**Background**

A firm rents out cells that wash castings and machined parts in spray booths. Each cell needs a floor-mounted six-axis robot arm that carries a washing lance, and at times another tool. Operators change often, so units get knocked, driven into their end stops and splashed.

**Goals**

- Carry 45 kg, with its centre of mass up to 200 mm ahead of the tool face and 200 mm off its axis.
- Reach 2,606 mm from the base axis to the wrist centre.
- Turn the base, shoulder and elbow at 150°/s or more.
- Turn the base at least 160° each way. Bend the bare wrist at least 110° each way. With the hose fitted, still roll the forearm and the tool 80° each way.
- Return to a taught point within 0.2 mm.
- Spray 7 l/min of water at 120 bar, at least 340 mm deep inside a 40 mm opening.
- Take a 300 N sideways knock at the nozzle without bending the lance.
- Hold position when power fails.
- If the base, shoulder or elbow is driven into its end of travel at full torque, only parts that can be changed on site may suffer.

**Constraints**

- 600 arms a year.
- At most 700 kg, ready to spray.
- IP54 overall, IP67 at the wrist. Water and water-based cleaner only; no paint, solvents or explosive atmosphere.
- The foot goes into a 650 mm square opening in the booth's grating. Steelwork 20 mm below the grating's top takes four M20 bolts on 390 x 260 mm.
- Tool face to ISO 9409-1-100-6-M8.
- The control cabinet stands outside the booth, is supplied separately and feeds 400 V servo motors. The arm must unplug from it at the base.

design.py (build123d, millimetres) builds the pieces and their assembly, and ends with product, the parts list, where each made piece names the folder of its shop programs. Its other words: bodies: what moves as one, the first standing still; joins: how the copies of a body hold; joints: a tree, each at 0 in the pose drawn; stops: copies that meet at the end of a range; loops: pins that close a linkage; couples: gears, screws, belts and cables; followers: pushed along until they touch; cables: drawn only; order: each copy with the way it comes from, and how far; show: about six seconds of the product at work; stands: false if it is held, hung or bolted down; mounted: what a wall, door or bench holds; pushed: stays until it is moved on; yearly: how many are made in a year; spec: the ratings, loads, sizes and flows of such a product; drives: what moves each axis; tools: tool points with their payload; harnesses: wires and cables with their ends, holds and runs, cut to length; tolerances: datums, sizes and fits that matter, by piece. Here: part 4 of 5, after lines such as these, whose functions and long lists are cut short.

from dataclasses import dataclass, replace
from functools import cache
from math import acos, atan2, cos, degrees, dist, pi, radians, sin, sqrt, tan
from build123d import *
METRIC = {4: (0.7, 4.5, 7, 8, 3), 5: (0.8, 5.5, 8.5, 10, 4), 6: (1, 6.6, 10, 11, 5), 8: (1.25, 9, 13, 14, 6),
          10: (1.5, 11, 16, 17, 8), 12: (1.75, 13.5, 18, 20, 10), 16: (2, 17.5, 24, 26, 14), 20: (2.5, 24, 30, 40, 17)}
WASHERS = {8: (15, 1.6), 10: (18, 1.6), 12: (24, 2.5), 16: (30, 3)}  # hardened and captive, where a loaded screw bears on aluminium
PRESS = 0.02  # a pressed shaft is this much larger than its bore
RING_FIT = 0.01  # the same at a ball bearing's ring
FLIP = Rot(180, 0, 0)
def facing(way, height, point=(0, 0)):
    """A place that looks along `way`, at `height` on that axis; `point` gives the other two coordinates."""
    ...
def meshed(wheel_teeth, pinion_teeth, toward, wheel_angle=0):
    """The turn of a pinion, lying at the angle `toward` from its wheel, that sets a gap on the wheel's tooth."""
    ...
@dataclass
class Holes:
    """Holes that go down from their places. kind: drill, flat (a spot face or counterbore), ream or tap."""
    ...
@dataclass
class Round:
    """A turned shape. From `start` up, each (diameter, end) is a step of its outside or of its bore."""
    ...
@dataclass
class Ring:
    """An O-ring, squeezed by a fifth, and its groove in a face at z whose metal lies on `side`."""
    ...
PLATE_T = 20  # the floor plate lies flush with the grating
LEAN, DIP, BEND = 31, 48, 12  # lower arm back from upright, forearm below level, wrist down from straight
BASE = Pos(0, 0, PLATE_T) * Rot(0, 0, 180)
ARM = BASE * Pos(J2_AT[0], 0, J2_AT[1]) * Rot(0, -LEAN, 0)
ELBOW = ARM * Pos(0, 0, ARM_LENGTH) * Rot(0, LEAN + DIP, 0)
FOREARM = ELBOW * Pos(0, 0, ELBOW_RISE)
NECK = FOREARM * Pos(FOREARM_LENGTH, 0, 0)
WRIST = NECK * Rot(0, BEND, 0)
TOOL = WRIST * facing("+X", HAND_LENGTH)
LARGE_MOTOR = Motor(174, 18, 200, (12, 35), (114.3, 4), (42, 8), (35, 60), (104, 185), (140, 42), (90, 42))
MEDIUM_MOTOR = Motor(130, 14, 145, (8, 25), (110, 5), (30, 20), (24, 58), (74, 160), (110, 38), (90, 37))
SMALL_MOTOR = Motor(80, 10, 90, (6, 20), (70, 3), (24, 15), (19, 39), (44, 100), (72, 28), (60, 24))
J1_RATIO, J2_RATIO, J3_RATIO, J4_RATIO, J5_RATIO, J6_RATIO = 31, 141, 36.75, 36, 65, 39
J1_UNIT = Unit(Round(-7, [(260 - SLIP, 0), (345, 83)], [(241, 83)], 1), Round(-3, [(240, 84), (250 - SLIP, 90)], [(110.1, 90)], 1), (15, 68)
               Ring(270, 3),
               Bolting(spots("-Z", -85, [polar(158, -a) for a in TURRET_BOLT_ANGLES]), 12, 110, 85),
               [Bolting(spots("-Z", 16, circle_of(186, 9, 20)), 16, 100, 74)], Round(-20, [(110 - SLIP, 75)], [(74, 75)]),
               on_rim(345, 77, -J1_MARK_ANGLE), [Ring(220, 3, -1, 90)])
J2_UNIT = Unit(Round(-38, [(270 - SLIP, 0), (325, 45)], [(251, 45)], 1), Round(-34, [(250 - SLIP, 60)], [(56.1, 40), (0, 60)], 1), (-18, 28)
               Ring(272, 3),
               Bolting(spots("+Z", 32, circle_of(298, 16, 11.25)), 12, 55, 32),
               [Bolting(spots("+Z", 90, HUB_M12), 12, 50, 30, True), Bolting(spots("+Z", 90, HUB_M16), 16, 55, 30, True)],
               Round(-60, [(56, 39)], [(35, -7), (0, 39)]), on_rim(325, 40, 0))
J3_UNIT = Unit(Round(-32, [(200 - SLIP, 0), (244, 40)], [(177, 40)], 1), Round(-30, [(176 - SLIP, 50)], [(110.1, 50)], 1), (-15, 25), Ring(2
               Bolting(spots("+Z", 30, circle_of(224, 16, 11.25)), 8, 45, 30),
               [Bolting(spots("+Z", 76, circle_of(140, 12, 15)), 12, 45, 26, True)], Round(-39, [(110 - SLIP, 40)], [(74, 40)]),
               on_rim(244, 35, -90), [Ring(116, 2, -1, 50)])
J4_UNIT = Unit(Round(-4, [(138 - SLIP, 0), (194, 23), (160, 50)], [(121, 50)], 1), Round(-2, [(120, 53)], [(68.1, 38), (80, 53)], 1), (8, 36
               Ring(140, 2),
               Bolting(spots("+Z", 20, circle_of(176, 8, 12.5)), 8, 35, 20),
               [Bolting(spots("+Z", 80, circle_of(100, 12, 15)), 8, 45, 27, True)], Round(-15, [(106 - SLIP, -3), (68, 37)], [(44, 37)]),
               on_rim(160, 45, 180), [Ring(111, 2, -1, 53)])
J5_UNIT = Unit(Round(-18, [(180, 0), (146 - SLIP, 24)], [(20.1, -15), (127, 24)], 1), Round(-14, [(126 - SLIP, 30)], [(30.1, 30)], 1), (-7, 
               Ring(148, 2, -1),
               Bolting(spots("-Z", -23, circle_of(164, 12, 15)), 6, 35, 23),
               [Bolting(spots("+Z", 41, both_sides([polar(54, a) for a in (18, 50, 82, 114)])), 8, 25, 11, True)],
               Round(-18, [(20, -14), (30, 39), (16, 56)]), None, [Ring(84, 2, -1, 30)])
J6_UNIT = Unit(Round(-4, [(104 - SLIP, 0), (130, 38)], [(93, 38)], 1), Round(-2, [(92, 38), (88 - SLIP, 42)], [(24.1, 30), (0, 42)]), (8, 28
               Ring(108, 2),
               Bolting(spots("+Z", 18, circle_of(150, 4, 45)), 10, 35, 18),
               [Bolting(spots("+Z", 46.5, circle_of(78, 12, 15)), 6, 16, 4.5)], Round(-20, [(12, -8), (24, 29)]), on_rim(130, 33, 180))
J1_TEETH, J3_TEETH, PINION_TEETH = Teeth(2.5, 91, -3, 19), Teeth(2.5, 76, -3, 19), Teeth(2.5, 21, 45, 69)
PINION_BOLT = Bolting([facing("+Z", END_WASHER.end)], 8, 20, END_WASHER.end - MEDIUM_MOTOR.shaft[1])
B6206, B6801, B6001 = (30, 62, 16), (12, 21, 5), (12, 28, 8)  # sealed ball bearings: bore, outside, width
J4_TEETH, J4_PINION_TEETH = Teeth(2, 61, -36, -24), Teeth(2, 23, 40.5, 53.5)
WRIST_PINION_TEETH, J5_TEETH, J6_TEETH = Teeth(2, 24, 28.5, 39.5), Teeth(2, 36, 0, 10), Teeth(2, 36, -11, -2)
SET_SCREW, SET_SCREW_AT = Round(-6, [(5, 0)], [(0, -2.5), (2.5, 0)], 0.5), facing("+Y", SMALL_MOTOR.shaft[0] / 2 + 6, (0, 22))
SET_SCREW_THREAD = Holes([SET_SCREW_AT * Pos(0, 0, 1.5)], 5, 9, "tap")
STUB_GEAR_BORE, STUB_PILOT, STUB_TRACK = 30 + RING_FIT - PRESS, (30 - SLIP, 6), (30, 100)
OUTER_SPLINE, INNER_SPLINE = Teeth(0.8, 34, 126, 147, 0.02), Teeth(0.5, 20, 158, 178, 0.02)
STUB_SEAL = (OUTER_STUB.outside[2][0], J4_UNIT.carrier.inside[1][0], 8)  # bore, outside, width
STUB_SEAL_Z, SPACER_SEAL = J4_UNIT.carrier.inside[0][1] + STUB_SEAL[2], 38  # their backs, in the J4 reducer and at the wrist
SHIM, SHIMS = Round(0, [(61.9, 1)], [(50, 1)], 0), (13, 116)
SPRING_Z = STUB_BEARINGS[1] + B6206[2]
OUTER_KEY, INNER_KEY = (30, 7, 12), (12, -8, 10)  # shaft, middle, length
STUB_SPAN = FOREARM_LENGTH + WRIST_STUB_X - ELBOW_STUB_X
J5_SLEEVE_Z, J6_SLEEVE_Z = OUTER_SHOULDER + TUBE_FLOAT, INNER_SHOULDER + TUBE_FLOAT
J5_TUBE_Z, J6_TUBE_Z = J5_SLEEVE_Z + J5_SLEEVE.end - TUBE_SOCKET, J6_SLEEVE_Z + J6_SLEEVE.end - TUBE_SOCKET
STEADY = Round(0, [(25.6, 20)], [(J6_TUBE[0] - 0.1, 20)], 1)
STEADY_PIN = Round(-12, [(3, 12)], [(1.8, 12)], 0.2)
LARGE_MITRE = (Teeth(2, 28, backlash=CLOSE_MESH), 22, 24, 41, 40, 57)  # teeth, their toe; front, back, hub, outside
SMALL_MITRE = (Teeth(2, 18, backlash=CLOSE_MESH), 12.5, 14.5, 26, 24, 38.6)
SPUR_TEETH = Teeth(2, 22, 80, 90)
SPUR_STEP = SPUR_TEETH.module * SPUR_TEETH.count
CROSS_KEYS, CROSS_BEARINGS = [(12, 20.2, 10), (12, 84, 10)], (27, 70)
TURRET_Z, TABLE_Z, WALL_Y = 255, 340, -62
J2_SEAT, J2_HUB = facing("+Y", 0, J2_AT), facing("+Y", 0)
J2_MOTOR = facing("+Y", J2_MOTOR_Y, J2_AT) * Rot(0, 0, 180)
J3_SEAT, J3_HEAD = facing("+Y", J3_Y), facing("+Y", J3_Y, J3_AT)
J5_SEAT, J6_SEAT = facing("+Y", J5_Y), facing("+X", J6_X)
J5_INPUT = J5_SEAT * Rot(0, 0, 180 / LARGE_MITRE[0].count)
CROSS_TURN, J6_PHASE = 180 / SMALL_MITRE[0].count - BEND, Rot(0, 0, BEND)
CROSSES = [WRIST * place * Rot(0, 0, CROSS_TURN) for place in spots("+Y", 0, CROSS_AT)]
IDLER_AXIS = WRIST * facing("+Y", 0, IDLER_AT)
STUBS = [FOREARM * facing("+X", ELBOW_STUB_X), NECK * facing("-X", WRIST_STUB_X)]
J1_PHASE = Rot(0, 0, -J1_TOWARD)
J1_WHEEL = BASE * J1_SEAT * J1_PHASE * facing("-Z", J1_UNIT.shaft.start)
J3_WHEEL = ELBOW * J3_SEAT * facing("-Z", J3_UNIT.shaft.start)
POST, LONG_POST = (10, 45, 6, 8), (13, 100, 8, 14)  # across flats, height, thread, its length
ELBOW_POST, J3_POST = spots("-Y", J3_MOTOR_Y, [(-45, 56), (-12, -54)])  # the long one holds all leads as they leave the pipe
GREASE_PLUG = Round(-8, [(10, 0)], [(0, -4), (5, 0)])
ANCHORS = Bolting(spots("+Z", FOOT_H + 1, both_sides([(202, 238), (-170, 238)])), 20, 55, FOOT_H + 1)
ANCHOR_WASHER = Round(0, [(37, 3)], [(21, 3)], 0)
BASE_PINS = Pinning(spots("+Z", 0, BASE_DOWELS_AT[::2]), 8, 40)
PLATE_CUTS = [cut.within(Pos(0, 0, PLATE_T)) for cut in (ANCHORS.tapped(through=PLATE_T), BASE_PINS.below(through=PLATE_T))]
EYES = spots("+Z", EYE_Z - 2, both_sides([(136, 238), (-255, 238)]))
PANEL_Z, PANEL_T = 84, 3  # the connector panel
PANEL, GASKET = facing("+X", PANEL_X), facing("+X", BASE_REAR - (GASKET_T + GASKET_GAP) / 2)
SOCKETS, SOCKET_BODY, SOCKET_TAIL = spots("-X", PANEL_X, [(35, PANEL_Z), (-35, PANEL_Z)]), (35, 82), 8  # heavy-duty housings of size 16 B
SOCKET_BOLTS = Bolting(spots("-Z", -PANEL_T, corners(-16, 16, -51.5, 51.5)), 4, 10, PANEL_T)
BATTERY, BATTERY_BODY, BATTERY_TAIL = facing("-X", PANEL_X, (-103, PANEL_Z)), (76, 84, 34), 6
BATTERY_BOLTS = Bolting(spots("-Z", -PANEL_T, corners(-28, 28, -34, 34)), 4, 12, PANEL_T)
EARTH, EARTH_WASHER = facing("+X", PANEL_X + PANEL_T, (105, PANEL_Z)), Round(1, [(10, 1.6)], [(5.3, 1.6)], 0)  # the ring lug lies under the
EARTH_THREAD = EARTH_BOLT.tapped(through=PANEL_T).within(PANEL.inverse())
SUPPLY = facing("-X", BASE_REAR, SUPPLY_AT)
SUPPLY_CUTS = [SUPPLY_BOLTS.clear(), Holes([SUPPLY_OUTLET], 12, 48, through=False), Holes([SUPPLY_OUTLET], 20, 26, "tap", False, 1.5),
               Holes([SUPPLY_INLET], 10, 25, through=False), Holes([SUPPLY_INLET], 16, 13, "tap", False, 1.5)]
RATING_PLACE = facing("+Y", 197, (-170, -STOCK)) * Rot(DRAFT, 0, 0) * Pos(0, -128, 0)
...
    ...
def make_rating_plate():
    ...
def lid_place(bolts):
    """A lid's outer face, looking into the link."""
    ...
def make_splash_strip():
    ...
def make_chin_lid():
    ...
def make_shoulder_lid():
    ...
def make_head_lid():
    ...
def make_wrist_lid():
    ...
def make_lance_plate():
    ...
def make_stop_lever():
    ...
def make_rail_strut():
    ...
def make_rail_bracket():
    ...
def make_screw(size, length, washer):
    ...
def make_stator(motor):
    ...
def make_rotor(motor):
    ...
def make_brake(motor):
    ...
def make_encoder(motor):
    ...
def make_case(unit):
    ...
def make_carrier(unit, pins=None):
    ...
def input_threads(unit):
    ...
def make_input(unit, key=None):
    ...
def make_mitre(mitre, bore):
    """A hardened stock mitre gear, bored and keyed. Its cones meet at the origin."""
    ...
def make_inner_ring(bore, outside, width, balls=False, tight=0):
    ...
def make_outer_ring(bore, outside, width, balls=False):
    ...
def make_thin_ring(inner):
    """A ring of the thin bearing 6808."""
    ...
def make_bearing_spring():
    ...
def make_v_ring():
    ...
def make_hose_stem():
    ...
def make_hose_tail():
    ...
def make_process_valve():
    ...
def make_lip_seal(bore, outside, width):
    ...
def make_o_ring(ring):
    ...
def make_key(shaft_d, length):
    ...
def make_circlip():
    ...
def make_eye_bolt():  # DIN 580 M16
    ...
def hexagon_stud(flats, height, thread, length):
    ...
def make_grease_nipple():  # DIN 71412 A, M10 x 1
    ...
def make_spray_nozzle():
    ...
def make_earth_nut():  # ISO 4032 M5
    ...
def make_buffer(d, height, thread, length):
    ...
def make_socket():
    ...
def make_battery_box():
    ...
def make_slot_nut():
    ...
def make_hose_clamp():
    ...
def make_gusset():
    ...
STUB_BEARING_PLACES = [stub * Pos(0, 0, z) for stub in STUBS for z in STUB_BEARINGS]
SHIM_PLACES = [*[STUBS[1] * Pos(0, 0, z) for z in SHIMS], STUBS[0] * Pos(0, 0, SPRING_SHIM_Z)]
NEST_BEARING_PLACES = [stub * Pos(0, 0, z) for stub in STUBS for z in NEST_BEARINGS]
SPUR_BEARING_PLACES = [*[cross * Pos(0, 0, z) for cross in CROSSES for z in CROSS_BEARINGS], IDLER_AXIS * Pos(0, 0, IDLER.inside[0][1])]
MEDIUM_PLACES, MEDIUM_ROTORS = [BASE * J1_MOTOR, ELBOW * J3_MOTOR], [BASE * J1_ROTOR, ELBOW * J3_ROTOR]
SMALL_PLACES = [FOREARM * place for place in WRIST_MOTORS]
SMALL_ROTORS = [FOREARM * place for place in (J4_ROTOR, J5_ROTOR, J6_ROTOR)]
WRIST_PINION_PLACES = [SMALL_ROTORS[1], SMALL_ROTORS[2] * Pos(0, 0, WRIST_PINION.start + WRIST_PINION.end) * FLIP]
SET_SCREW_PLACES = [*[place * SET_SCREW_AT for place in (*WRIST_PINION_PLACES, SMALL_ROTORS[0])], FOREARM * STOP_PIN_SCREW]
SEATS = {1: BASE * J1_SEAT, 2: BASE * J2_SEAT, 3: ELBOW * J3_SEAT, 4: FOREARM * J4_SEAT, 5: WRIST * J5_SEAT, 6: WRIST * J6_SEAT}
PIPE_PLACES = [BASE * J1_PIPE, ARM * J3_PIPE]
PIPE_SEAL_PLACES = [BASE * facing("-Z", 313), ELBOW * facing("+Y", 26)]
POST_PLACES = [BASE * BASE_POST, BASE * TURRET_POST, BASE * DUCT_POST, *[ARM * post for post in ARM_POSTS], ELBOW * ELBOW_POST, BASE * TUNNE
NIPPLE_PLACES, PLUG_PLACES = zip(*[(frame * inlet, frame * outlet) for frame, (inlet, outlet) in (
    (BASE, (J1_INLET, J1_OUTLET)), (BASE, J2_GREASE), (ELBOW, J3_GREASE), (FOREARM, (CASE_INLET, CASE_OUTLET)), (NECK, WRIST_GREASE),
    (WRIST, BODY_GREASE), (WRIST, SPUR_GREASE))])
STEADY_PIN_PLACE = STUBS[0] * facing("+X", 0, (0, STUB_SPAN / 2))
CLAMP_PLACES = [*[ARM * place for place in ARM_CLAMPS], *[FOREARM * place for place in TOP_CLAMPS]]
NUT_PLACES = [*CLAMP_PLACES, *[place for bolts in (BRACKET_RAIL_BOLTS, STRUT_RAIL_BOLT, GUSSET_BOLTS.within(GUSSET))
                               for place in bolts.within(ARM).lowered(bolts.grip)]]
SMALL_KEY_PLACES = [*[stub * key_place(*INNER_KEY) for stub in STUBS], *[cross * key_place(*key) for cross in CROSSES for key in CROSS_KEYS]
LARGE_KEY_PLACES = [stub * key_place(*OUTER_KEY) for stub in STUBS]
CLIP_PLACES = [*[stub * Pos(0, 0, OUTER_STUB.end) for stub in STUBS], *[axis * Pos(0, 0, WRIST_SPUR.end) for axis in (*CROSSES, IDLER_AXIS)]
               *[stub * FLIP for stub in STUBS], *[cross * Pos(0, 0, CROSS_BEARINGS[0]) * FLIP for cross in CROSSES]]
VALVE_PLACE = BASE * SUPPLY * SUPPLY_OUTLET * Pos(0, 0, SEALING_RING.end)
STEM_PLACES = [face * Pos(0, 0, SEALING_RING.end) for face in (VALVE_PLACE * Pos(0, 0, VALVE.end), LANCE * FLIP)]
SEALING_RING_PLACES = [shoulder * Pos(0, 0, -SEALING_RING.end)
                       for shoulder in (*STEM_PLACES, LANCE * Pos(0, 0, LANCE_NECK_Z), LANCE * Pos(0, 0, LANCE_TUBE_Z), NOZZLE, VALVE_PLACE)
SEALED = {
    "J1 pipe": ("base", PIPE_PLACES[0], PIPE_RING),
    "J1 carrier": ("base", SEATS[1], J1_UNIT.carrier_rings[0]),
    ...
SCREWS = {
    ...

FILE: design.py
    "lance plate": ("flange", [TOOL * WEDGE_FACE], LANCE_PLATE_BOLTS),
    "lance head": ("flange", [LANCE], LANCE_HEAD_BOLTS),
}

# what the dowels locate: their body, their frame, the pattern, the copy that they are pressed into
DOWELS = {
    "base": ("base", BASE, BASE_PINS, "Floor plate-1"),
    "gear case": ("elbow", FOREARM, CASE_PINS, "Elbow housing-1"),
    "collar": ("forearm", SEATS[4], COLLAR_PIN, "J4 reducer carrier-1"),
    "forearm": ("forearm", SEATS[4], TUBE_PIN, "Forearm collar-1"),
    "neck": ("forearm", NECK, NECK_PIN, "Forearm-1"),
    "flange": ("flange", SEATS[6], FLANGE_PIN, "J6 reducer carrier-1"),
    "wedge": ("flange", TOOL, WEDGE_PINS, "Tool adapter-1"),
    "lance plate": ("flange", TOOL * WEDGE_FACE, LANCE_PINS, "Lance plate-1"),
}


def screw_name(size, length, washer):
    return f"{'Washer screw' if washer else 'Screw'} M{size}x{length}"


def screw_list():
    """Every screw as (what it holds, (size, length, washer), its name, its place)."""
    found = []
    for holds, (_, frames, bolts) in SCREWS.items():
        kind = (bolts.size, bolts.length, bolts.washer)
        for place in [frame * place for frame in frames for place in bolts.places]:
            found.append((holds, kind, f"{screw_name(*kind)}-{sum(s[1] == kind for s in found) + 1}", place))
    return found


def dowel_list():
    """Every dowel as (what it locates, (diameter, length), its name, its place)."""
    found = []
    for locates, (_, frame, pins, _) in DOWELS.items():
        kind = (pins.d, pins.length)
        for place in pins.places:
            found.append((locates, kind, f"Dowel {pins.d}x{pins.length}-{sum(s[1] == kind for s in found) + 1}",
                          frame * place * Pos(0, 0, -pins.length / 2)))
    return found


ALL_SCREWS, ALL_DOWELS = screw_list(), dowel_list()


def at_each(places, piece):
    return [place * piece for place in places]


def faces_sealed(bore, cord):
    return [face for face, (_, _, ring) in SEALED.items() if (ring.bore, ring.cord) == (bore, cord)]


def o_rings(bore, cord):
    return at_each([SEALED[face][1] * SEALED[face][2].place for face in faces_sealed(bore, cord)], make_o_ring(Ring(bore, cord)))


def screws(size, length, washer=False):
    return at_each([place for _, kind, _, place in ALL_SCREWS if kind == (size, length, washer)], make_screw(size, length, washer))


def dowels(d, length):
    return at_each([place for _, kind, _, place in ALL_DOWELS if kind == (d, length)], turned(Round(0, [(d, length)])))


if __name__ == "__main__":
    assembly = Compound(children=[
        BASE * Pos(0, 0, -PLATE_T) * make_floor_plate(),  # Floor plate-1
        BASE * make_base(),  # Base-1
        BASE * PANEL * make_connector_panel(),  # Connector panel-1
        BASE * GASKET * make_panel_gasket(),  # Panel gasket-1
        BASE * RATING_PLACE * make_rating_plate(),  # Rating plate-1
        BASE * make_stop_block(),  # Stop block-1
        BASE * LEVER_PIVOT * Pos(0, 0, WAVE_WASHER.end) * make_stop_lever(),  # Stop lever-1
        BASE * SUPPLY * make_supply_block(),  # Supply block-1
        *at_each(PIPE_PLACES, make_cable_pipe()),  # Cable pipe
        J1_WHEEL * make_j1_gear(),  # J1 gear-1
        *at_each(MEDIUM_ROTORS, make_main_pinion()),  # Main pinion
        *at_each(MEDIUM_ROTORS, make_end_washer()),  # End washer
        BASE * make_turret(),  # Turret-1
        BASE * TO_RIGHT * make_turret_cover(),  # Turret cover-1
        BASE * TURRET_GASKET * make_turret_gasket(),  # Turret gasket-1
        BASE * Pos(0, 0, TABLE_Z) * make_deck_strip(),  # Deck strip-1
        BASE * SPLASH_PLACE * make_splash_strip(),  # Splash strip-1
        BASE * make_cable_duct(),  # Cable duct-1
        BASE * TO_LEFT * make_duct_lid(),  # Duct lid-1

        BASE * DUCT_GASKET * make_duct_gasket(),  # Duct gasket-1
        ARM * make_lower_arm(),  # Lower arm-1
        ARM * lid_place(SHOULDER_LID_BOLTS) * make_shoulder_lid(),  # Shoulder lid-1
        ARM * lid_place(HEAD_LID_BOLTS) * make_head_lid(),  # Head lid-1
        ARM * SHOULDER_GASKET * make_shoulder_gasket(),  # Shoulder gasket-1
        ARM * HEAD_GASKET * make_head_gasket(),  # Head gasket-1
        ARM * J2_HUB * make_cup_ring(),  # Cup ring-1
        J3_WHEEL * make_j3_gear(),  # J3 gear-1
        ELBOW * make_elbow_housing(),  # Elbow housing-1
        ELBOW * TOP_COVER * make_elbow_top_cover(),  # Elbow top cover-1
        ELBOW * TO_RIGHT * make_elbow_side_cover(),  # Elbow side cover-1
        ELBOW * TOP_GASKET * make_elbow_top_gasket(),  # Elbow top gasket-1
        ELBOW * SIDE_GASKET * make_elbow_side_gasket(),  # Elbow side gasket-1
        ELBOW * CHIN_LID_PLACE * make_chin_lid(),  # Chin lid-1
        ELBOW * CHIN_GASKET * make_chin_gasket(),  # Chin gasket-1
        FOREARM * make_gear_case(),  # Gear case-1
        FOREARM * STOP_PIN_SEAT * make_stop_pin(),  # Stop pin-1
        SEATS[4] * make_j4_gear(),  # J4 gear-1
        SMALL_ROTORS[0] * make_j4_pinion(),  # J4 pinion-1
        *at_each(WRIST_PINION_PLACES, make_wrist_pinion()),  # Wrist pinion
        STUBS[0] * make_j5_gear(),  # J5 gear-1
        STUBS[0] * make_j6_gear(),  # J6 gear-1
        *at_each(STUBS, make_outer_stub()),  # Outer stub
        *at_each(STUBS, make_inner_stub()),  # Inner stub
        STUBS[0] * Pos(0, 0, J5_TUBE_Z) * make_j5_tube(),  # J5 tube-1
        STUBS[0] * Pos(0, 0, J6_TUBE_Z) * make_j6_tube(),  # J6 tube-1
        *at_each([stub * Pos(0, 0, J5_SLEEVE_Z) for stub in STUBS], make_j5_sleeve()),  # J5 sleeve
        *at_each([stub * Pos(0, 0, J6_SLEEVE_Z) for stub in STUBS], make_j6_sleeve()),  # J6 sleeve
        STUBS[0] * Pos(0, 0, (STUB_SPAN - STEADY.end) / 2) * make_steady_bush(),  # Steady bush-1
        STUBS[1] * make_bearing_spacer(),  # Bearing spacer-1
        SEATS[4] * make_forearm_collar(),  # Forearm collar-1
        FOREARM * make_forearm(),  # Forearm-1
        NECK * make_wrist_neck(),  # Wrist neck-1
        WRIST * make_wrist_body(),  # Wrist body-1
        WRIST * make_wrist_gear_case(),  # Wrist gear case-1
        WRIST * lid_place(WRIST_LID_BOLTS) * make_wrist_lid(),  # Wrist lid-1
        WRIST * WRIST_GASKET * make_wrist_gasket(),  # Wrist gasket-1
        *at_each(CROSSES, make_cross_shaft()),  # Cross shaft
        *at_each(CROSSES, make_wrist_spur()),  # Wrist spur
        IDLER_AXIS * meshed(SPUR_TEETH.count, SPUR_TEETH.count, 0, CROSS_TURN) * make_idler(),  # Idler-1
        IDLER_AXIS * make_idler_pin(),  # Idler pin-1
        SEATS[5] * make_j5_cap(),  # J5 cap-1
        TOOL * make_tool_flange(),  # Tool flange-1
        TOOL * make_tool_adapter(),  # Tool adapter-1
        TOOL * make_tool_wedge(),  # Tool wedge-1
        TOOL * WEDGE_FACE * make_lance_plate(),  # Lance plate-1
        LANCE * make_lance_head(),  # Lance head-1
        LANCE * Pos(0, 0, LANCE_NECK_Z) * make_lance_neck(),  # Lance neck-1
        LANCE * Pos(0, 0, LANCE_TUBE_Z) * make_lance_tube(),  # Lance tube-1
        ARM * LONG_RAIL * make_long_rail(),  # Long rail-1
        ARM * UPPER_RAIL * make_upper_rail(),  # Upper rail-1
        ARM * LOWER_RAIL * make_lower_rail(),  # Lower rail-1
        FOREARM * TOP_RAIL * make_top_rail(),  # Top rail-1
        ARM * STRUT * make_rail_strut(),  # Rail strut-1
        *at_each([ARM * place for place in BRACKETS], make_rail_bracket()),  # Rail bracket
        SEATS[1] * make_case(J1_UNIT),  # J1 reducer case-1
        SEATS[1] * make_carrier(J1_UNIT),  # J1 reducer carrier-1
        SEATS[1] * J1_PHASE * make_input(J1_UNIT),  # J1 reducer input-1
        SEATS[2] * make_case(J2_UNIT),  # J2 reducer case-1
        ARM * J2_HUB * make_carrier(J2_UNIT),  # J2 reducer carrier-1
        SEATS[2] * Rot(0, 0, 180) * make_input(J2_UNIT),  # J2 reducer input-1
        SEATS[3] * make_case(J3_UNIT),  # J3 reducer case-1
        ARM * J3_HEAD * make_carrier(J3_UNIT),  # J3 reducer carrier-1
        SEATS[3] * make_input(J3_UNIT),  # J3 reducer input-1
        SEATS[4] * make_case(J4_UNIT),  # J4 reducer case-1
        SEATS[4] * make_carrier(J4_UNIT, COLLAR_PIN),  # J4 reducer carrier-1
        SEATS[4] * make_input(J4_UNIT),  # J4 reducer input-1
        SEATS[5] * make_case(J5_UNIT),  # J5 reducer case-1
        NECK * J5_SEAT * make_carrier(J5_UNIT),  # J5 reducer carrier-1
        NECK * J5_INPUT * make_input(J5_UNIT, (16, 40, 54)),  # J5 reducer input-1
        SEATS[6] * make_case(J6_UNIT),  # J6 reducer case-1
        SEATS[6] * make_carrier(J6_UNIT, FLANGE_PIN),  # J6 reducer carrier-1
        SEATS[6] * J6_PHASE * make_input(J6_UNIT, (12, -19, -9)),  # J6 reducer input-1
        BASE * J2_MOTOR * make_stator(LARGE_MOTOR),  # Large stator-1
        BASE * J2_MOTOR * make_rotor(LARGE_MOTOR),  # Large rotor-1
        BASE * J2_MOTOR * make_brake(LARGE_MOTOR),  # Large brake-1
        BASE * J2_MOTOR * make_encoder(LARGE_MOTOR),  # Large encoder-1
        *at_each(MEDIUM_PLACES, make_stator(MEDIUM_MOTOR)),  # Medium stator
        *at_each(MEDIUM_ROTORS, make_rotor(MEDIUM_MOTOR)),  # Medium rotor
        *at_each(MEDIUM_PLACES, make_brake(MEDIUM_MOTOR)),  # Medium brake
        *at_each(MEDIUM_PLACES, make_encoder(MEDIUM_MOTOR)),  # Medium encoder
        *at_each(SMALL_PLACES, make_stator(SMALL_MOTOR)),  # Small stator
        *at_each(SMALL_ROTORS, make_rotor(SMALL_MOTOR)),  # Small rotor
        *at_each(SMALL_PLACES, make_brake(SMALL_MOTOR)),  # Small brake
        *at_each(SMALL_PLACES, make_encoder(SMALL_MOTOR)),  # Small encoder
        NECK * facing("-X", 0) * make_mitre(LARGE_MITRE, STUB_GEAR_BORE),  # J5 driving mitre-1
        NECK * facing("-Y", 0) * Rot(0, 0, -180 / LARGE_MITRE[0].count) * make_mitre(LARGE_MITRE, 16 - PRESS),  # J5 driven mitre-1
        *at_each([NECK * facing("-X", 0), *CROSSES, WRIST * facing("+X", 2 * SPUR_STEP) * J6_PHASE], make_mitre(SMALL_MITRE, 12 - PRESS)),  # J6 mitre
        *at_each(STUB_BEARING_PLACES, make_inner_ring(*B6206, balls=True)),  # Stub bearing inner
        *at_each(STUB_BEARING_PLACES, make_outer_ring(*B6206, balls=True)),  # Stub bearing outer
        *at_each(NEST_BEARING_PLACES, make_inner_ring(*B6801, tight=RING_FIT)),  # Nest bearing inner
        *at_each(NEST_BEARING_PLACES, make_outer_ring(*B6801)),  # Nest bearing outer
        *at_each(SPUR_BEARING_PLACES, make_inner_ring(*B6001, tight=RING_FIT)),  # Spur bearing inner
        *at_each(SPUR_BEARING_PLACES, make_outer_ring(*B6001)),  # Spur bearing outer
        *at_each(PIPE_SEAL_PLACES, make_lip_seal(70, 90, 10)),  # Pipe seal
        NECK * facing("+Y", SUPPORT_Y) * make_thin_ring(inner=True),  # Support bearing inner-1
        NECK * facing("+Y", SUPPORT_Y) * make_thin_ring(inner=False),  # Support bearing outer-1
        *at_each(SHIM_PLACES, turned(SHIM)),  # Shim
        STUBS[0] * Pos(0, 0, SPRING_Z) * make_bearing_spring(),  # Bearing spring-1
        SEATS[4] * facing("-Z", STUB_SEAL_Z) * make_lip_seal(*STUB_SEAL),  # Stub seal-1
        STUBS[1] * facing("-Z", SPACER_SEAL) * make_lip_seal(35, 52, 7),  # Spacer seal-1
        ARM * facing("+Y", CUP_RING.outside[0][1]) * make_v_ring(),  # V-ring-1
        NECK * facing("-Y", NECK_Y[1]) * make_lip_seal(WEAR_SLEEVE.outside[0][0], 55, 7),  # Wrist seal-1
        CROSSES[0] * turned(WEAR_SLEEVE),  # Wear sleeve-1
        *at_each(SEALING_RING_PLACES, turned(SEALING_RING)),  # Sealing ring
        NOZZLE * make_spray_nozzle(),  # Spray nozzle-1
        VALVE_PLACE * make_process_valve(),  # Process valve-1
        *at_each(STEM_PLACES, make_hose_stem()),  # Hose stem
        *at_each(STEM_PLACES, make_hose_tail()),  # Hose tail
        *o_rings(44, 2),  # O-ring 44x2
        *o_rings(58, 2),  # O-ring 58x2
        *o_rings(68, 2),  # O-ring 68x2
        *o_rings(72, 2),  # O-ring 72x2
        *o_rings(84, 2),  # O-ring 84x2
        *o_rings(108, 2),  # O-ring 108x2
        *o_rings(111, 2),  # O-ring 111x2
        *o_rings(112, 2),  # O-ring 112x2
        *o_rings(116, 2),  # O-ring 116x2
        *o_rings(124, 2),  # O-ring 124x2
        *o_rings(140, 2),  # O-ring 140x2
        *o_rings(148, 2),  # O-ring 148x2
        *o_rings(202, 3),  # O-ring 202x3
        *o_rings(220, 3),  # O-ring 220x3
        *o_rings(270, 3),  # O-ring 270x3
        *o_rings(272, 3),  # O-ring 272x3
        *at_each(SMALL_KEY_PLACES, make_key(INNER_KEY[0], INNER_KEY[2])),  # Small key
        *at_each(LARGE_KEY_PLACES, make_key(OUTER_KEY[0], OUTER_KEY[2])),  # Large key
        *at_each(CLIP_PLACES, make_circlip()),  # Circlip
        STEADY_PIN_PLACE * turned(STEADY_PIN),  # Spring pin-1
        *at_each(ANCHORS.within(BASE).lowered(ANCHOR_WASHER.end), turned(ANCHOR_WASHER)),  # Anchor washer
        *at_each(SET_SCREW_PLACES, turned(SET_SCREW)),  # Set screw
        TOOL * TOOL_DOWEL * Pos(0, 0, -10) * turned(DOWEL),  # Tool dowel-1
        *dowels(6, 16),  # Dowel 6x16
        *dowels(8, 20),  # Dowel 8x20
        *dowels(8, 40),  # Dowel 8x40
        *at_each([BASE * place for place in EYES], make_eye_bolt()),  # Eye bolt
        BASE * PIVOT_SEAT * turned(PIVOT_SCREW),  # Pivot screw-1
        BASE * LEVER_PIVOT * turned(WAVE_WASHER),  # Wave washer-1
        *at_each([BASE * place for place in LEVER_BUFFERS], make_buffer(*LEVER_BUFFER_SIZE)),  # Lever buffer
        *at_each([BASE * place for place in SHOULDER_BUFFERS], make_buffer(*SHOULDER_BUFFER_SIZE)),  # Shoulder buffer
        *at_each([ARM * place for place in ELBOW_BUFFERS], make_buffer(*ELBOW_BUFFER_SIZE)),  # Elbow buffer
        ARM * lid_place(HEAD_LID_BOLTS) * Pos(HEAD_PLUG_AT) * turned(HEAD_PLUG),  # Blanking plug-1
        *at_each(NIPPLE_PLACES, make_grease_nipple()),  # Grease nipple
        *at_each(PLUG_PLACES, turned(GREASE_PLUG)),  # Grease plug
        BASE * EARTH * turned(EARTH_WASHER),  # Earth lock washer-1
        BASE * EARTH * facing("-Z", -PANEL_T) * make_earth_nut(),  # Earth nut-1
        *at_each([BASE * place for place in SOCKETS], make_socket()),  # Panel socket
        BASE * BATTERY * make_battery_box(),  # Battery box-1
        *at_each(POST_PLACES, hexagon_stud(*POST)),  # Tie post
        ELBOW * J3_POST * hexagon_stud(*LONG_POST),  # Long tie post-1
        *at_each(CLAMP_PLACES, make_hose_clamp()),  # Hose clamp
        *at_each(NUT_PLACES, make_slot_nut()),  # Slot nut
        ARM * GUSSET * make_gusset(),  # Gusset-1
        *screws(4, 10),  # Screw M4x10
        *screws(4, 12),  # Screw M4x12
        *screws(5, 10),  # Screw M5x10
        *screws(5, 16),  # Screw M5x16
        *screws(6, 12),  # Screw M6x12
        *screws(6, 16),  # Screw M6x16
        *screws(6, 20),  # Screw M6x20
        *screws(6, 30),  # Screw M6x30
        *screws(6, 35),  # Screw M6x35
        *screws(6, 65),  # Screw M6x65
        *screws(8, 16),  # Screw M8x16
        *screws(8, 20),  # Screw M8x20
        *screws(8, 25),  # Screw M8x25
        *screws(8, 35),  # Screw M8x35
        *screws(8, 40),  # Screw M8x40
        *screws(8, 45),  # Screw M8x45
        *screws(10, 16),  # Screw M10x16
        *screws(10, 35),  # Screw M10x35
        *screws(12, 35),  # Screw M12x35
        *screws(12, 55),  # Screw M12x55
        *screws(12, 70),  # Screw M12x70
        *screws(12, 110),  # Screw M12x110
        *screws(16, 100),  # Screw M16x100
        *screws(20, 55),  # Screw M20x55
        *screws(8, 25, washer=True),  # Washer screw M8x25
        *screws(8, 30, washer=True),  # Washer screw M8x30
        *screws(8, 40, washer=True),  # Washer screw M8x40
        *screws(8, 45, washer=True),  # Washer screw M8x45
        *screws(10, 40, washer=True),  # Washer screw M10x40
        *screws(12, 45, washer=True),  # Washer screw M12x45
        *screws(12, 50, washer=True),  # Washer screw M12x50
        *screws(16, 55, washer=True),  # Washer screw M16x55
    ])


# ================================================================ the product

YELLOW, CHARCOAL, BLACK = "#e8c412 paint", "#3b3d40 paint", "black paint"
CAST_ALUMINIUM, BAR_ALUMINIUM, SHEET_ALUMINIUM = "aluminium A356", "aluminium 6061-T6", "aluminium 5052-H32"
MILD_STEEL, GEAR_STEEL, SHAFT_STEEL = "mild steel S235", "case-hardening steel 16MnCr5", "alloy steel 42CrMo4"


def threads_of(cuts):
    return [thread for cut in cuts if isinstance(cut, Holes) for thread in cut.threads()]


def male(d, pitch, start, end):
    return {"male": True, "d": d, "pitch": pitch, "from": [0, 0, start], "to": [0, 0, end]}


def made(name, material, finish, cuts=(), threads=()):
    threads = [*threads_of(cuts), *threads]
    return name, {"folder": name.lower().replace(" ", "_"), "material": material, "finish": finish, **({"threads": threads} if threads else {})}


def bought(name, what, material, finish, grams, threads=(), **more):
    return name, {"bought": what, "material": material, "finish": finish, "grams": grams, **({"threads": list(threads)} if threads else {}), **more}


def reducer_pieces(joint, unit, what, grams):
    turning_case = unit is J1_UNIT
    return [bought(f"{joint} reducer case", what, "alloy steel", BLACK, grams[0], unit.case_bolts.tapped().threads() if turning_case else ()),
            bought(f"{joint} reducer carrier", what, "alloy steel", "blackened steel", grams[1],
                   () if turning_case else threads_of(b.tapped() for b in unit.carrier_bolts)),
            bought(f"{joint} reducer input", what, "alloy steel", "ground steel", grams[2],
                   input_threads(unit).threads() if unit in (J1_UNIT, J3_UNIT, J4_UNIT) else ())]


def motor_pieces(size, motor, rating, grams):
    what = f"AC servo motor 400 V {rating}, flange {motor.square}, with thermal protector, 90 V brake and safety-rated absolute encoder"
    return [bought(f"{size} stator", what, "steel", BLACK, grams[0]),
            bought(f"{size} rotor", what, "steel", "ground steel", grams[1], PINION_BOLT.tapped().threads() if motor is MEDIUM_MOTOR else ()),
            bought(f"{size} brake", what, "steel", "blackened steel", grams[2]),
            bought(f"{size} encoder", what, "PBT-GF30", "#c0281e plastic", grams[3])]


def screw_piece(size, length, washer):
    if not washer:
        return screw_name(size, length, washer), {"bought": f"ISO4762 M{size}x{length} 12.9 with locking patch", "finish": "blackened steel"}
    (across, thick), (pitch, _, head, _, _) = WASHERS[size], METRIC[size]
    grams = round(0.00785 * pi / 4 * (size ** 2 * (length - thick) + 0.8 * head ** 2 * size + across ** 2 * thick))
    return bought(screw_name(size, length, washer), f"socket cap screw M{size}x{length} 12.9 with captive hardened washer and locking patch",
                  "alloy steel", "blackened steel", grams, [male(size, pitch, thick - length, 0)])


SWIVEL = "swivel hose fitting with ball race, M20x1.5 male, crimped onto compact wire-braided hose EN 857 2SC DN10, 330 bar"
PIECES = dict([
    made("Floor plate", MILD_STEEL, "#6a141c paint", PLATE_CUTS),
    made("Base", "cast iron", CHARCOAL, BASE_CUTS),
    made("Connector panel", MILD_STEEL, "zinc steel", [EARTH_THREAD]),
    *[made(name, "rubber NBR", "black rubber")
      for name in ("Panel gasket", "Wrist gasket", "Turret gasket", "Duct gasket", "Shoulder gasket", "Head gasket", "Elbow top gasket",
                   "Elbow side gasket", "Chin gasket")],
    made("Deck strip", "foam", "black foam"),
    made("Rating plate", SHEET_ALUMINIUM, "aluminium"),
    made("Stop block", MILD_STEEL, YELLOW, STOP_CUTS),
    made("Stop lever", SHAFT_STEEL, YELLOW),  # tempered plate, 30 HRC
    made("Supply block", BAR_ALUMINIUM, "aluminium", SUPPLY_CUTS),
    made("Cable pipe", "steel C45", "ground steel"),
    made("Turret", "ductile iron", YELLOW, TURRET_CUTS),
    made("Lower arm", CAST_ALUMINIUM, YELLOW, ARM_CUTS),

    *[made(name, CAST_ALUMINIUM, YELLOW, cuts) for name, cuts in (
        ("Turret cover", ()), ("Cable duct", DUCT_CUTS), ("Duct lid", ()), ("Elbow housing", ELBOW_CUTS), ("Elbow top cover", ()),
        ("Elbow side cover", ()),
        ("Gear case", CASE_CUTS), ("Forearm", FOREARM_CUTS), ("Wrist neck", NECK_CUTS), ("Wrist body", BODY_CUTS),
        ("Wrist gear case", SPUR_CASE_CUTS))],
    *[made(name, SHEET_ALUMINIUM, YELLOW) for name in ("Shoulder lid", "Head lid", "Wrist lid", "Chin lid", "Splash strip")],
    *[made(name, GEAR_STEEL, "bright steel")
      for name in ("J1 gear", "J3 gear", "Main pinion", "J4 gear", "J5 gear", "J6 gear", "Wrist spur", "Idler")],
    *[made(name, GEAR_STEEL, "bright steel", [SET_SCREW_THREAD]) for name in ("J4 pinion", "Wrist pinion")],
    *[made(name, SHAFT_STEEL, "ground steel")
      for name in ("Outer stub", "Inner stub", "Cross shaft", "Idler pin", "End washer")],
    *[made(name, "structural steel S355", "bright steel") for name in ("J5 tube", "J6 tube")],
    *[made(name, SHAFT_STEEL, "bright steel") for name in ("J5 sleeve", "J6 sleeve")],
    made("Stop pin", SHAFT_STEEL, "blackened steel"),
    made("Steady bush", "acetal (POM)", "white plastic"),
    made("Forearm collar", BAR_ALUMINIUM, YELLOW, COLLAR_CUTS),
    *[made(name, BAR_ALUMINIUM, "aluminium") for name in ("Bearing spacer", "Cup ring")],
    made("J5 cap", BAR_ALUMINIUM, BLACK),
    made("Tool flange", "steel C45", "blackened steel", FLANGE_CUTS),
    made("Tool adapter", BAR_ALUMINIUM, "aluminium"),
    made("Tool wedge", BAR_ALUMINIUM, "aluminium", WEDGE_CUTS),
    made("Lance plate", BAR_ALUMINIUM, "aluminium"),
    made("Lance head", BAR_ALUMINIUM, BLACK, LANCE_HEAD_CUTS),
    made("Lance neck", "aluminium 7075-T6", BLACK,
         threads=[male(*LANCE_THREAD, 0, LANCE_NECK.start), male(*LANCE_THREAD, LANCE_NECK_LENGTH, LANCE_NECK.end)]),
    made("Lance tube", BAR_ALUMINIUM, BLACK, LANCE_TUBE_CUTS),
    *[made(name, "aluminium 6063-T6", "aluminium", cuts) for name, cuts in (
        ("Long rail", LONG_RAIL_CUTS), ("Upper rail", ()), ("Lower rail", LOWER_RAIL_CUTS), ("Top rail", ()))],
    *[made(name, SHEET_ALUMINIUM, "aluminium") for name in ("Rail strut", "Rail bracket")],
    *reducer_pieces("J1", J1_UNIT, f"hollow cycloidal reducer, size 200C, {J1_RATIO} to 1, 1960 N m, tilting 8820 N m and 17640 in an emergency stop",
                    (27000, 24000, 3700)),
    *reducer_pieces("J2", J2_UNIT, f"cycloidal reducer, size 500N, {J2_RATIO} to 1, 4900 N m", (14000, 33000, 1400)),
    *reducer_pieces("J3", J3_UNIT, f"hollow cycloidal reducer, size 155C, {J3_RATIO} to 1, 1470 N m", (8500, 9000, 3100)),
    *reducer_pieces("J4", J4_UNIT, f"hollow cycloidal reducer, size 42C, {J4_RATIO} to 1, 412 N m, tilting 1850 N m and 3700 in an emergency stop",
                    (4600, 2900, 1300)),
    *reducer_pieces("J5", J5_UNIT, f"flat cycloidal reducer, size 42, {J5_RATIO} to 1, 412 N m", (2400, 3600, 280)),
    *reducer_pieces("J6", J6_UNIT, f"flat cycloidal reducer, size 25, {J6_RATIO} to 1, 245 N m", (2300, 1900, 140)),
    *motor_pieces("Large", LARGE_MOTOR, "5.5 kW, 30 N m at 22 A, 4500 rpm at most", (17500, 8500, 4300, 500)),
    *motor_pieces("Medium", MEDIUM_MOTOR, "2.7 kW, 12 N m at 9 A, 4500 rpm at most", (8000, 3500, 2200, 400)),
    *motor_pieces("Small", SMALL_MOTOR, "1 kW, 3.2 N m at 3.5 A, 6000 rpm at most", (1900, 800, 700, 120)),
    bought("J5 driving mitre", "hardened and ground mitre bevel gear, module 2, 28 teeth, bore 30 with keyway", "alloy steel", "ground steel", 130),
    bought("J5 driven mitre", "hardened and ground mitre bevel gear, module 2, 28 teeth, bore 16 with keyway", "alloy steel", "ground steel", 200),
    bought("J6 mitre", "hardened and ground mitre bevel gear, module 2, 18 teeth, bore 12 with keyway", "alloy steel", "ground steel", 50),
    *[bought(f"Stub bearing {ring}", "ball bearing 6206-2RS, 30 x 62 x 16", "bearing steel", "ground steel", grams)
      for ring, grams in (("inner", 65), ("outer", 135))],
    *[bought(f"Nest bearing {ring}", "ball bearing 6801-2RS C4, 12 x 21 x 5", "bearing steel", "ground steel", grams)
      for ring, grams in (("inner", 2.4), ("outer", 4))],
    *[(f"Spur bearing {ring}", {"bought": "BEARING 6001"}) for ring in ("inner", "outer")],
    *[bought(f"Support bearing {ring}", "ball bearing 6808-2RS, 40 x 52 x 7", "bearing steel", "ground steel", grams)
      for ring, grams in (("inner", 15), ("outer", 19))],
    bought("Shim", "shim ring DIN 988 50 x 62 x 1, picked in steps of 0.1", "steel", "bright steel", 8),
    bought("Bearing spring", "wave spring washer for bearing 6206, 61.6 x 52.3 x 0.7, 120 N", "spring steel", "bright steel", 4.6),
    *[bought(f"{name} seal", f"rotary shaft seal {size}, type A, FKM", "rubber FKM", "black rubber", grams)
      for name, size, grams in (("Pipe", "70 x 90 x 10", 45), ("Stub", "35 x 80 x 8", 60), ("Spacer", "35 x 52 x 7", 17),
                                ("Wrist", "40 x 55 x 7", 15))],
    bought("Blanking plug", "closed rubber grommet for an 18 mm hole in 3 mm sheet, EPDM", "rubber EPDM", "black rubber", 2.5),
    bought("V-ring", "V-ring seal VA-100, NBR", "rubber NBR", "black rubber", 13),
    *[(f"O-ring {ring.bore}x{ring.cord}", {"bought": f"ORING {ring.bore}x{ring.cord}"}) for _, _, ring in SEALED.values()],
    bought("Small key", "parallel key DIN6885 A 4 x 4 x 10", "steel C45", "bright steel", 1.2),
    bought("Large key", "parallel key DIN6885 A 5 x 5 x 12", "steel C45", "bright steel", 2.2),
    bought("Circlip", "external circlip DIN471 12 x 1", "spring steel", "blackened steel", 0.5, flexible=True),
    bought("Earth lock washer", "serrated lock washer DIN6798 A 5.3", "spring steel", "zinc steel", 0.25),
    bought("Spring pin", "slotted spring pin ISO 8752 3 x 24, heavy duty", "spring steel", "blackened steel", 0.8),
    bought("Wear sleeve", "thin-walled stainless shaft sleeve for a lip seal, 40 x 10", "stainless steel", "stainless steel", 3),
    bought("Sealing ring", "flat sealing ring DIN 7603 20 x 24 x 1.5, aluminium, for M20", "aluminium", "aluminium", 0.5),
    bought("Spray nozzle", "flat-fan washing nozzle 1.0 with drip-stop check valve, opens at 5 bar, 250 bar at most, M20x1.5", "stainless steel",
           BLACK, 80, [male(*LANCE_THREAD, -STUD, 0)]),
    bought("Process valve", "coaxial solenoid valve 24 V 30 W, normally closed, 160 bar, M20x1.5, with M12 socket", "stainless steel",
           "stainless steel", 950,
           [male(*LANCE_THREAD, -STUD, 0), *Holes([facing("+Z", VALVE.end)], LANCE_THREAD[0], STUD + 2, "tap", False, LANCE_THREAD[1]).threads()]),
    bought("Hose stem", SWIVEL, "stainless steel", "stainless steel", 205, [male(*LANCE_THREAD, -STUD, 0)]),
    bought("Hose tail", SWIVEL, "stainless steel", "stainless steel", 130),
    bought("Grease plug", "taper screw plug DIN906 M10x1, steel, hexagon socket 5", "steel", "blackened steel", 4,
           [male(10, 1, GREASE_PLUG.start, 0)]),
    *[(name, {"bought": size}) for name, size in (
        ("Set screw", "ISO4026 M5x6 with locking patch"), ("Anchor washer", "ISO7089 M20"), ("Earth nut", "ISO4032 M5"))],
    bought("Wave washer", "wave spring washer 17 x 30 x 1.6, form B, 3.2 high when free", "spring steel", "blackened steel", 6),
    ("Tool dowel", {"bought": "ISO2338 8x18"}),
    *[(f"Dowel {d}x{length}", {"bought": f"ISO2338 {d}x{length}"}) for _, (d, length), _, _ in ALL_DOWELS],
    bought("Eye bolt", "eye bolt DIN580 M16, 700 kg, steel C15E, zinc-plated", "forged steel C15E", "zinc steel", 273, [male(16, 2, -27, 0)]),
    bought("Pivot screw", "shoulder screw 16 x 40, M12, ISO 7379, 12.9, with locking patch", "alloy steel", "blackened steel", 114,
           [male(12, 1.75, PIVOT_SCREW.start, 0)]),
    bought("Shoulder buffer", "solid polyurethane stop buffer 50 x 30, 92 Shore A, on a steel plate with M10 stud", "polyurethane rubber",
           "black rubber", 110, [male(10, 1.5, -SHOULDER_BUFFER_SIZE[3], 0)]),
    bought("Elbow buffer", "solid polyurethane stop buffer 35 x 35, 92 Shore A, on a steel plate with M8 stud", "polyurethane rubber",
           "yellow rubber", 58, [male(8, 1.25, -ELBOW_BUFFER_SIZE[3], 0)]),
    bought("Lever buffer", "solid polyurethane stop buffer 20 x 15, 92 Shore A, on a steel plate with M6 stud", "polyurethane rubber",
           "black rubber", 12, [male(6, 1, -LEVER_BUFFER_SIZE[3], 0)]),
    bought("Grease nipple", "grease nipple DIN71412 A M10x1", "steel", "blackened steel", 7, [male(10, 1, -6, 0)]),
    bought("Panel socket", "heavy-duty bulkhead socket, size 16 B, with coded modular crimp insert", "aluminium", "grey paint", 230,
           SOCKET_BOLTS.tapped(through=10).threads()),
    bought("Battery box", "sealed battery box with screwed lid, 4 alkaline AA cells, 6 V, 0.5 A resettable fuse", "ABS", "black plastic", 190,
           BATTERY_BOLTS.tapped().threads()),
    bought("Tie post", "hexagon standoff M6 x 45, male, thread coated with sealant", "steel", "zinc steel", 32, [male(6, 1, -POST[3], 0)]),
    bought("Long tie post", "hexagon standoff M8 x 100, male, with locking patch", "steel", "zinc steel", 120, [male(8, 1.25, -LONG_POST[3], 0)]),
    bought("Hose clamp", "hinged hose holder, 28 mm", "PA6", "black plastic", 35),
    bought("Slot nut", "T-slot nut, slot 8, M6", "steel", "zinc steel", 8, SLOT_NUT_THREAD.threads()),
    bought("Gusset", "die-cast corner bracket for profile 30", "aluminium", "aluminium", 28),
    *[screw_piece(*kind) for holds, kind, _, _ in ALL_SCREWS if holds != "earth"],
    ("Screw M5x10", {"bought": "ISO4762 M5x10", "finish": "zinc steel"}),  # the earth stud is bare, and locked by its nut
])


def one(*names):
    return [f"{name}-1" for name in names]


def copies(name, *numbers):
    return [f"{name}-{n}" for n in numbers]


def motor_case(size, number):
    return [f"{size} {part}-{number}" for part in ("stator", "brake", "encoder")]


def o_ring_of(face):
    ring = SEALED[face][2]
    return f"O-ring {ring.bore}x{ring.cord}-{faces_sealed(ring.bore, ring.cord).index(face) + 1}"


def outer_stub(n):
    return [f"Outer stub-{n}", f"Large key-{n}", *copies("Nest bearing outer", 2 * n - 1, 2 * n), *copies("Stub bearing inner", 2 * n - 1, 2 * n)]


def inner_stub(n):
    return [f"Inner stub-{n}", f"Small key-{n}", *copies("Circlip", n, n + 5), *copies("Nest bearing inner", 2 * n - 1, 2 * n)]


BODIES = {
    "base": [*one("Floor plate", "Base", "J1 reducer carrier", "Cable pipe", "Connector panel", "Panel gasket", "Rating plate", "Stop block",
                  "Pivot screw", "Wave washer",
                  "Supply block", "Hose stem", "Battery box", "Earth lock washer", "Earth nut", "Sealing ring", "Tie post"),
             "Process valve-1", "Sealing ring-6", "Grease plug-1", *copies("Lever buffer", 1, 2),
             *copies("Anchor washer", 1, 2, 3, 4), *copies("Panel socket", 1, 2), *copies("Eye bolt", 1, 2, 3, 4)],
    "stop lever": one("Stop lever"),
    "base swivel": ["Hose tail-1"],
    "lance swivel": ["Hose tail-2"],
    "turret": [*one("Turret", "Turret cover", "Cable duct", "Duct lid", "J1 reducer case", "J2 reducer case", "Pipe seal", "Turret gasket",
                    "Deck strip", "Splash strip", "Duct gasket"),
               *motor_case("Medium", 1), *motor_case("Large", 1), *copies("Tie post", 2, 3, 7), *copies("Grease nipple", 1, 2),
               "Grease plug-2", *copies("Shoulder buffer", 1, 2)],
    "lower arm": [*one("Lower arm", "Shoulder lid", "Head lid", "J2 reducer carrier", "J3 reducer carrier", "Long rail", "Upper rail", "Lower rail",
                       "Rail strut", "Gusset", "Shoulder gasket", "Head gasket", "Cup ring", "V-ring", "Blanking plug"),
                  "Cable pipe-2", *copies("Elbow buffer", 1, 2), *copies("Rail bracket", 1, 2), *copies("Tie post", 4, 5),
                  *copies("Hose clamp", 1, 2, 3), *copies("Slot nut", 1, 2, 3, 7, 8, 9, 10, 11)],
    "elbow": [*one("Elbow housing", "Elbow top cover", "Elbow side cover", "Gear case", "J3 reducer case", "J4 reducer case",
                   "Elbow top gasket", "Elbow side gasket", "Chin lid", "Chin gasket", "Top rail", "Stop pin"),
              *copies("Grease nipple", 3, 4), *copies("Grease plug", 3, 4), "Pipe seal-2", "Set screw-4", "Tie post-6", "Long tie post-1",
              *motor_case("Medium", 2),
              *[copy for n in (1, 2, 3) for copy in motor_case("Small", n)], *copies("Hose clamp", 4, 5, 6), *copies("Slot nut", 4, 5, 6)],
    "forearm": [*one("Forearm", "Forearm collar", "J4 reducer carrier", "Wrist neck", "J5 reducer carrier", "Wrist seal", "Stub seal", "Spacer seal",
                     "Bearing spacer", "Bearing spring", "Support bearing outer"),
                *copies("Stub bearing outer", 2, 3, 4), *copies("Shim", 1, 2, 3), "Grease nipple-5", "Grease plug-5"],
    "wrist": [*one("Wrist body", "Wrist gear case", "Wrist lid", "J5 cap", "Idler pin", "J5 reducer case", "J6 reducer case", "Wrist gasket",
                   "Wear sleeve", "Support bearing inner"), *copies("Grease nipple", 6, 7), *copies("Grease plug", 6, 7),
              *copies("Spur bearing outer", 1, 2, 3, 4), "Spur bearing inner-5", "Circlip-5"],
    "flange": [*one("Tool flange", "J6 reducer carrier", "Tool adapter", "Tool dowel", "Tool wedge", "Lance plate", "Lance head", "Lance neck",
                    "Lance tube"),
               "Spray nozzle-1", "Hose stem-2", *copies("Sealing ring", 2, 3, 4, 5)],
    "J1 input": one("J1 reducer input", "J1 gear"),
    "J1 rotor": one("Medium rotor", "Main pinion", "End washer"),
    "J2 rotor": one("Large rotor", "J2 reducer input"),
    "J3 input": one("J3 reducer input", "J3 gear"),
    "J3 rotor": ["Medium rotor-2", "Main pinion-2", "End washer-2"],
    "J4 input": one("J4 reducer input", "J4 gear", "Stub bearing outer"),
    "J4 rotor": ["Small rotor-1", "J4 pinion-1", "Set screw-3"],
    "J5 input": one("J5 reducer input", "J5 driven mitre"),
    "J5 shaft": [*one("J5 tube", "J5 driving mitre"), *copies("J5 sleeve", 1, 2), *outer_stub(2)],
    "J5 gear": ["J5 gear-1", *outer_stub(1)],
    "J5 rotor": ["Small rotor-2", "Wrist pinion-1", "Set screw-1"],
    "J6 input": ["J6 reducer input-1", "J6 mitre-4"],
    "front cross shaft": ["Cross shaft-2", "Wrist spur-2", "J6 mitre-3", "Circlip-4", "Circlip-9", *copies("Small key", 5, 6),
                          *copies("Spur bearing inner", 3, 4)],
    "idler": ["Idler-1", "Spur bearing outer-5"],
    "rear spur": ["Wrist spur-1"],
    "rear cross shaft": ["Cross shaft-1", "J6 mitre-2", "Circlip-3", "Circlip-8", *copies("Small key", 3, 4), *copies("Spur bearing inner", 1, 2)],
    "J6 shaft": [*one("J6 tube", "J6 mitre", "Steady bush", "Spring pin"), *copies("J6 sleeve", 1, 2), *inner_stub(2)],
    "J6 gear": ["J6 gear-1", *inner_stub(1)],
    "J6 rotor": ["Small rotor-3", "Wrist pinion-2", "Set screw-2"],
}
for held, _, copy_name, _ in ALL_SCREWS:
    BODIES[SCREWS[held][0]].append(copy_name)
for located, _, copy_name, _ in ALL_DOWELS:
    BODIES[DOWELS[located][0]].append(copy_name)
for sealed_face, (body_name, _, _) in SEALED.items():
    BODIES[body_name].append(o_ring_of(sealed_face))

PRESSED = [
    ("Pipe seal-1", "Turret-1"), ("Pipe seal-2", "Elbow housing-1"), ("Stub seal-1", "J4 reducer carrier-1"), ("Spacer seal-1", "Bearing spacer-1"),
    ("Wrist seal-1", "Wrist neck-1"), ("Support bearing outer-1", "Wrist neck-1"), ("Support bearing inner-1", "Wrist gear case-1"),
    ("V-ring-1", "Cup ring-1"), ("Blanking plug-1", "Head lid-1"),
    *[(name, DOWELS[locates][3]) for locates, _, name, _ in ALL_DOWELS],
    ("J5 gear-1", "Outer stub-1"), ("J6 gear-1", "Inner stub-1"),
    ("J5 driving mitre-1", "Outer stub-2"), ("J5 driven mitre-1", "J5 reducer input-1"), ("J6 mitre-1", "Inner stub-2"),
    ("J6 mitre-4", "J6 reducer input-1"),
    ("J6 mitre-2", "Cross shaft-1"), ("J6 mitre-3", "Cross shaft-2"), ("Wrist spur-2", "Cross shaft-2"),
    *[(f"{ring}-{n}", f"{seat}-{(n + 1) // 2}") for n in (1, 2, 3, 4) for ring, seat in (
        ("Stub bearing inner", "Outer stub"), ("Nest bearing outer", "Outer stub"), ("Nest bearing inner", "Inner stub"),
        ("Spur bearing inner", "Cross shaft"))],
    ("Stub bearing outer-1", "J4 gear-1"),
    *[(ring, "Wrist gear case-1") for ring in (*copies("Spur bearing outer", 1, 2, 3, 4), "Idler pin-1")],
    ("Spur bearing outer-5", "Idler-1"), ("Steady bush-1", "J6 tube-1"), ("Spring pin-1", "J6 tube-1"), ("Wear sleeve-1", "Wrist gear case-1"),
    ("Tool dowel-1", "Tool flange-1")]


def point(frame, *at):
    return [round(v, 4) for v in (frame * Pos(*at or (0, 0, 0))).position]


def way_of(frame, *along):
    return [round(v, 7) for v in ((frame * Pos(*along or (0, 0, 1))).position - frame.position).normalized()]


def hinge(name, on, frame, moves=None, **more):
    return {"name": name, "type": "hinge", "on": on, "moves": moves or name, "at": point(frame), "axis": way_of(frame), **more}


def main_axis(number, on, moves, least, most, turn=Location(), raised=0):
    """One of the six."""
    return hinge(f"J{number}", on, SEATS[number] * turn, moves, range=[least, most], after={f"J{n}": raised * (n == 3) for n in SEATS if n != number})


def couple(follows, drive, ratio, follower, driver, **more):
    return {"follows": follows, "drive": drive, "ratio": ratio, "between": [follower, driver], **more}


JOINTS = [
    main_axis(1, "base", "turret", -180, 180, FLIP),
    main_axis(2, "turret", "lower arm", -90 + LEAN, 135 + LEAN, raised=170),
    main_axis(3, "lower arm", "elbow", -83 + LEAN + DIP, 190 + LEAN + DIP, FLIP),
    main_axis(4, "elbow", "forearm", -400, 400),
    main_axis(5, "forearm", "wrist", -125 - BEND, 125 - BEND, raised=80),
    main_axis(6, "wrist", "flange", -450, 450),
    hinge("stop lever", "base", BASE * LEVER_PIVOT, range=[-LEVER_SWING, LEVER_SWING], holds_by=one("Wave washer", "Stop lever")),
    hinge("base swivel", "base", STEM_PLACES[0], slack=True), hinge("lance swivel", "flange", STEM_PLACES[1], slack=True),
    hinge("J1 input", "turret", SEATS[1]), hinge("J1 rotor", "turret", MEDIUM_ROTORS[0]), hinge("J2 rotor", "turret", BASE * J2_MOTOR),
    hinge("J3 input", "elbow", SEATS[3]), hinge("J3 rotor", "elbow", MEDIUM_ROTORS[1]),
    hinge("J4 input", "elbow", SEATS[4]), hinge("J4 rotor", "elbow", SMALL_ROTORS[0]),
    hinge("J5 input", "forearm", SEATS[5]), hinge("J5 shaft", "forearm", STUBS[0]), hinge("J5 gear", "elbow", STUBS[0]),
    hinge("J5 rotor", "elbow", SMALL_ROTORS[1]),
    hinge("J6 input", "wrist", SEATS[6]), hinge("front cross shaft", "wrist", CROSSES[1]), hinge("idler", "wrist", IDLER_AXIS),
    hinge("rear spur", "wrist", CROSSES[0]), hinge("rear cross shaft", "forearm", CROSSES[0]),
    hinge("J6 shaft", "forearm", STUBS[0]), hinge("J6 gear", "elbow", STUBS[0]), hinge("J6 rotor", "elbow", SMALL_ROTORS[2])]
# Where a drive passes through J4 or J5, a spline or key joins its two sides, so that the motor turns with that joint too.
LOOPS = [{"between": list(pair), "at": point(frame, *at), "axis": way_of(frame)} for pair, frame, at in (
    (("J5 shaft", "J5 gear"), STUBS[0], (0, OUTER_SPLINE.tip / 2 - OUTER_SPLINE.module, OUTER_SPLINE.start + 8)),
    (("rear spur", "rear cross shaft"), CROSSES[0], (CROSS_KEYS[1][0] / 2, 0, CROSS_KEYS[1][1])),
    (("J6 shaft", "J6 gear"), STUBS[0], (0, INNER_SPLINE.tip / 2 - INNER_SPLINE.module, INNER_SPLINE.start + 8)))]
COUPLES = [
    couple("J1 input", "J1", -J1_RATIO, "J1 reducer input-1", "J1 reducer carrier-1", unit=True),
    couple("J1 rotor", "J1 input", -J1_TEETH.count / PINION_TEETH.count, "Main pinion-1", "J1 gear-1"),
    couple("J2 rotor", "J2", J2_RATIO, "J2 reducer input-1", "J2 reducer carrier-1", unit=True),
    couple("J3 input", "J3", -J3_RATIO, "J3 reducer input-1", "J3 reducer carrier-1", unit=True),
    couple("J3 rotor", "J3 input", -J3_TEETH.count / PINION_TEETH.count, "Main pinion-2", "J3 gear-1"),
    couple("J4 input", "J4", J4_RATIO, "J4 reducer input-1", "J4 reducer carrier-1", unit=True),
    couple("J4 rotor", "J4 input", -J4_TEETH.count / J4_PINION_TEETH.count, "J4 pinion-1", "J4 gear-1"),
    couple("J5 input", "J5", -J5_RATIO, "J5 reducer input-1", "J5 reducer case-1", unit=True),
    couple("J5 shaft", "J5 input", -1, "J5 driving mitre-1", "J5 driven mitre-1"),
    couple("J5 rotor", "J5 gear", -J5_TEETH.count / WRIST_PINION_TEETH.count, "Wrist pinion-1", "J5 gear-1"),
    couple("J6 input", "J6", J6_RATIO, "J6 reducer input-1", "J6 reducer carrier-1", unit=True),
    couple("front cross shaft", "J6 input", -1, "J6 mitre-3", "J6 mitre-4"),
    couple("idler", "front cross shaft", -1, "Idler-1", "Wrist spur-2"),
    couple("rear spur", "idler", -1, "Wrist spur-1", "Idler-1"),
    couple("J6 shaft", "rear cross shaft", 1, "J6 mitre-1", "J6 mitre-2"),
    couple("J6 rotor", "J6 gear", -J6_TEETH.count / WRIST_PINION_TEETH.count, "Wrist pinion-2", "J6 gear-1")]
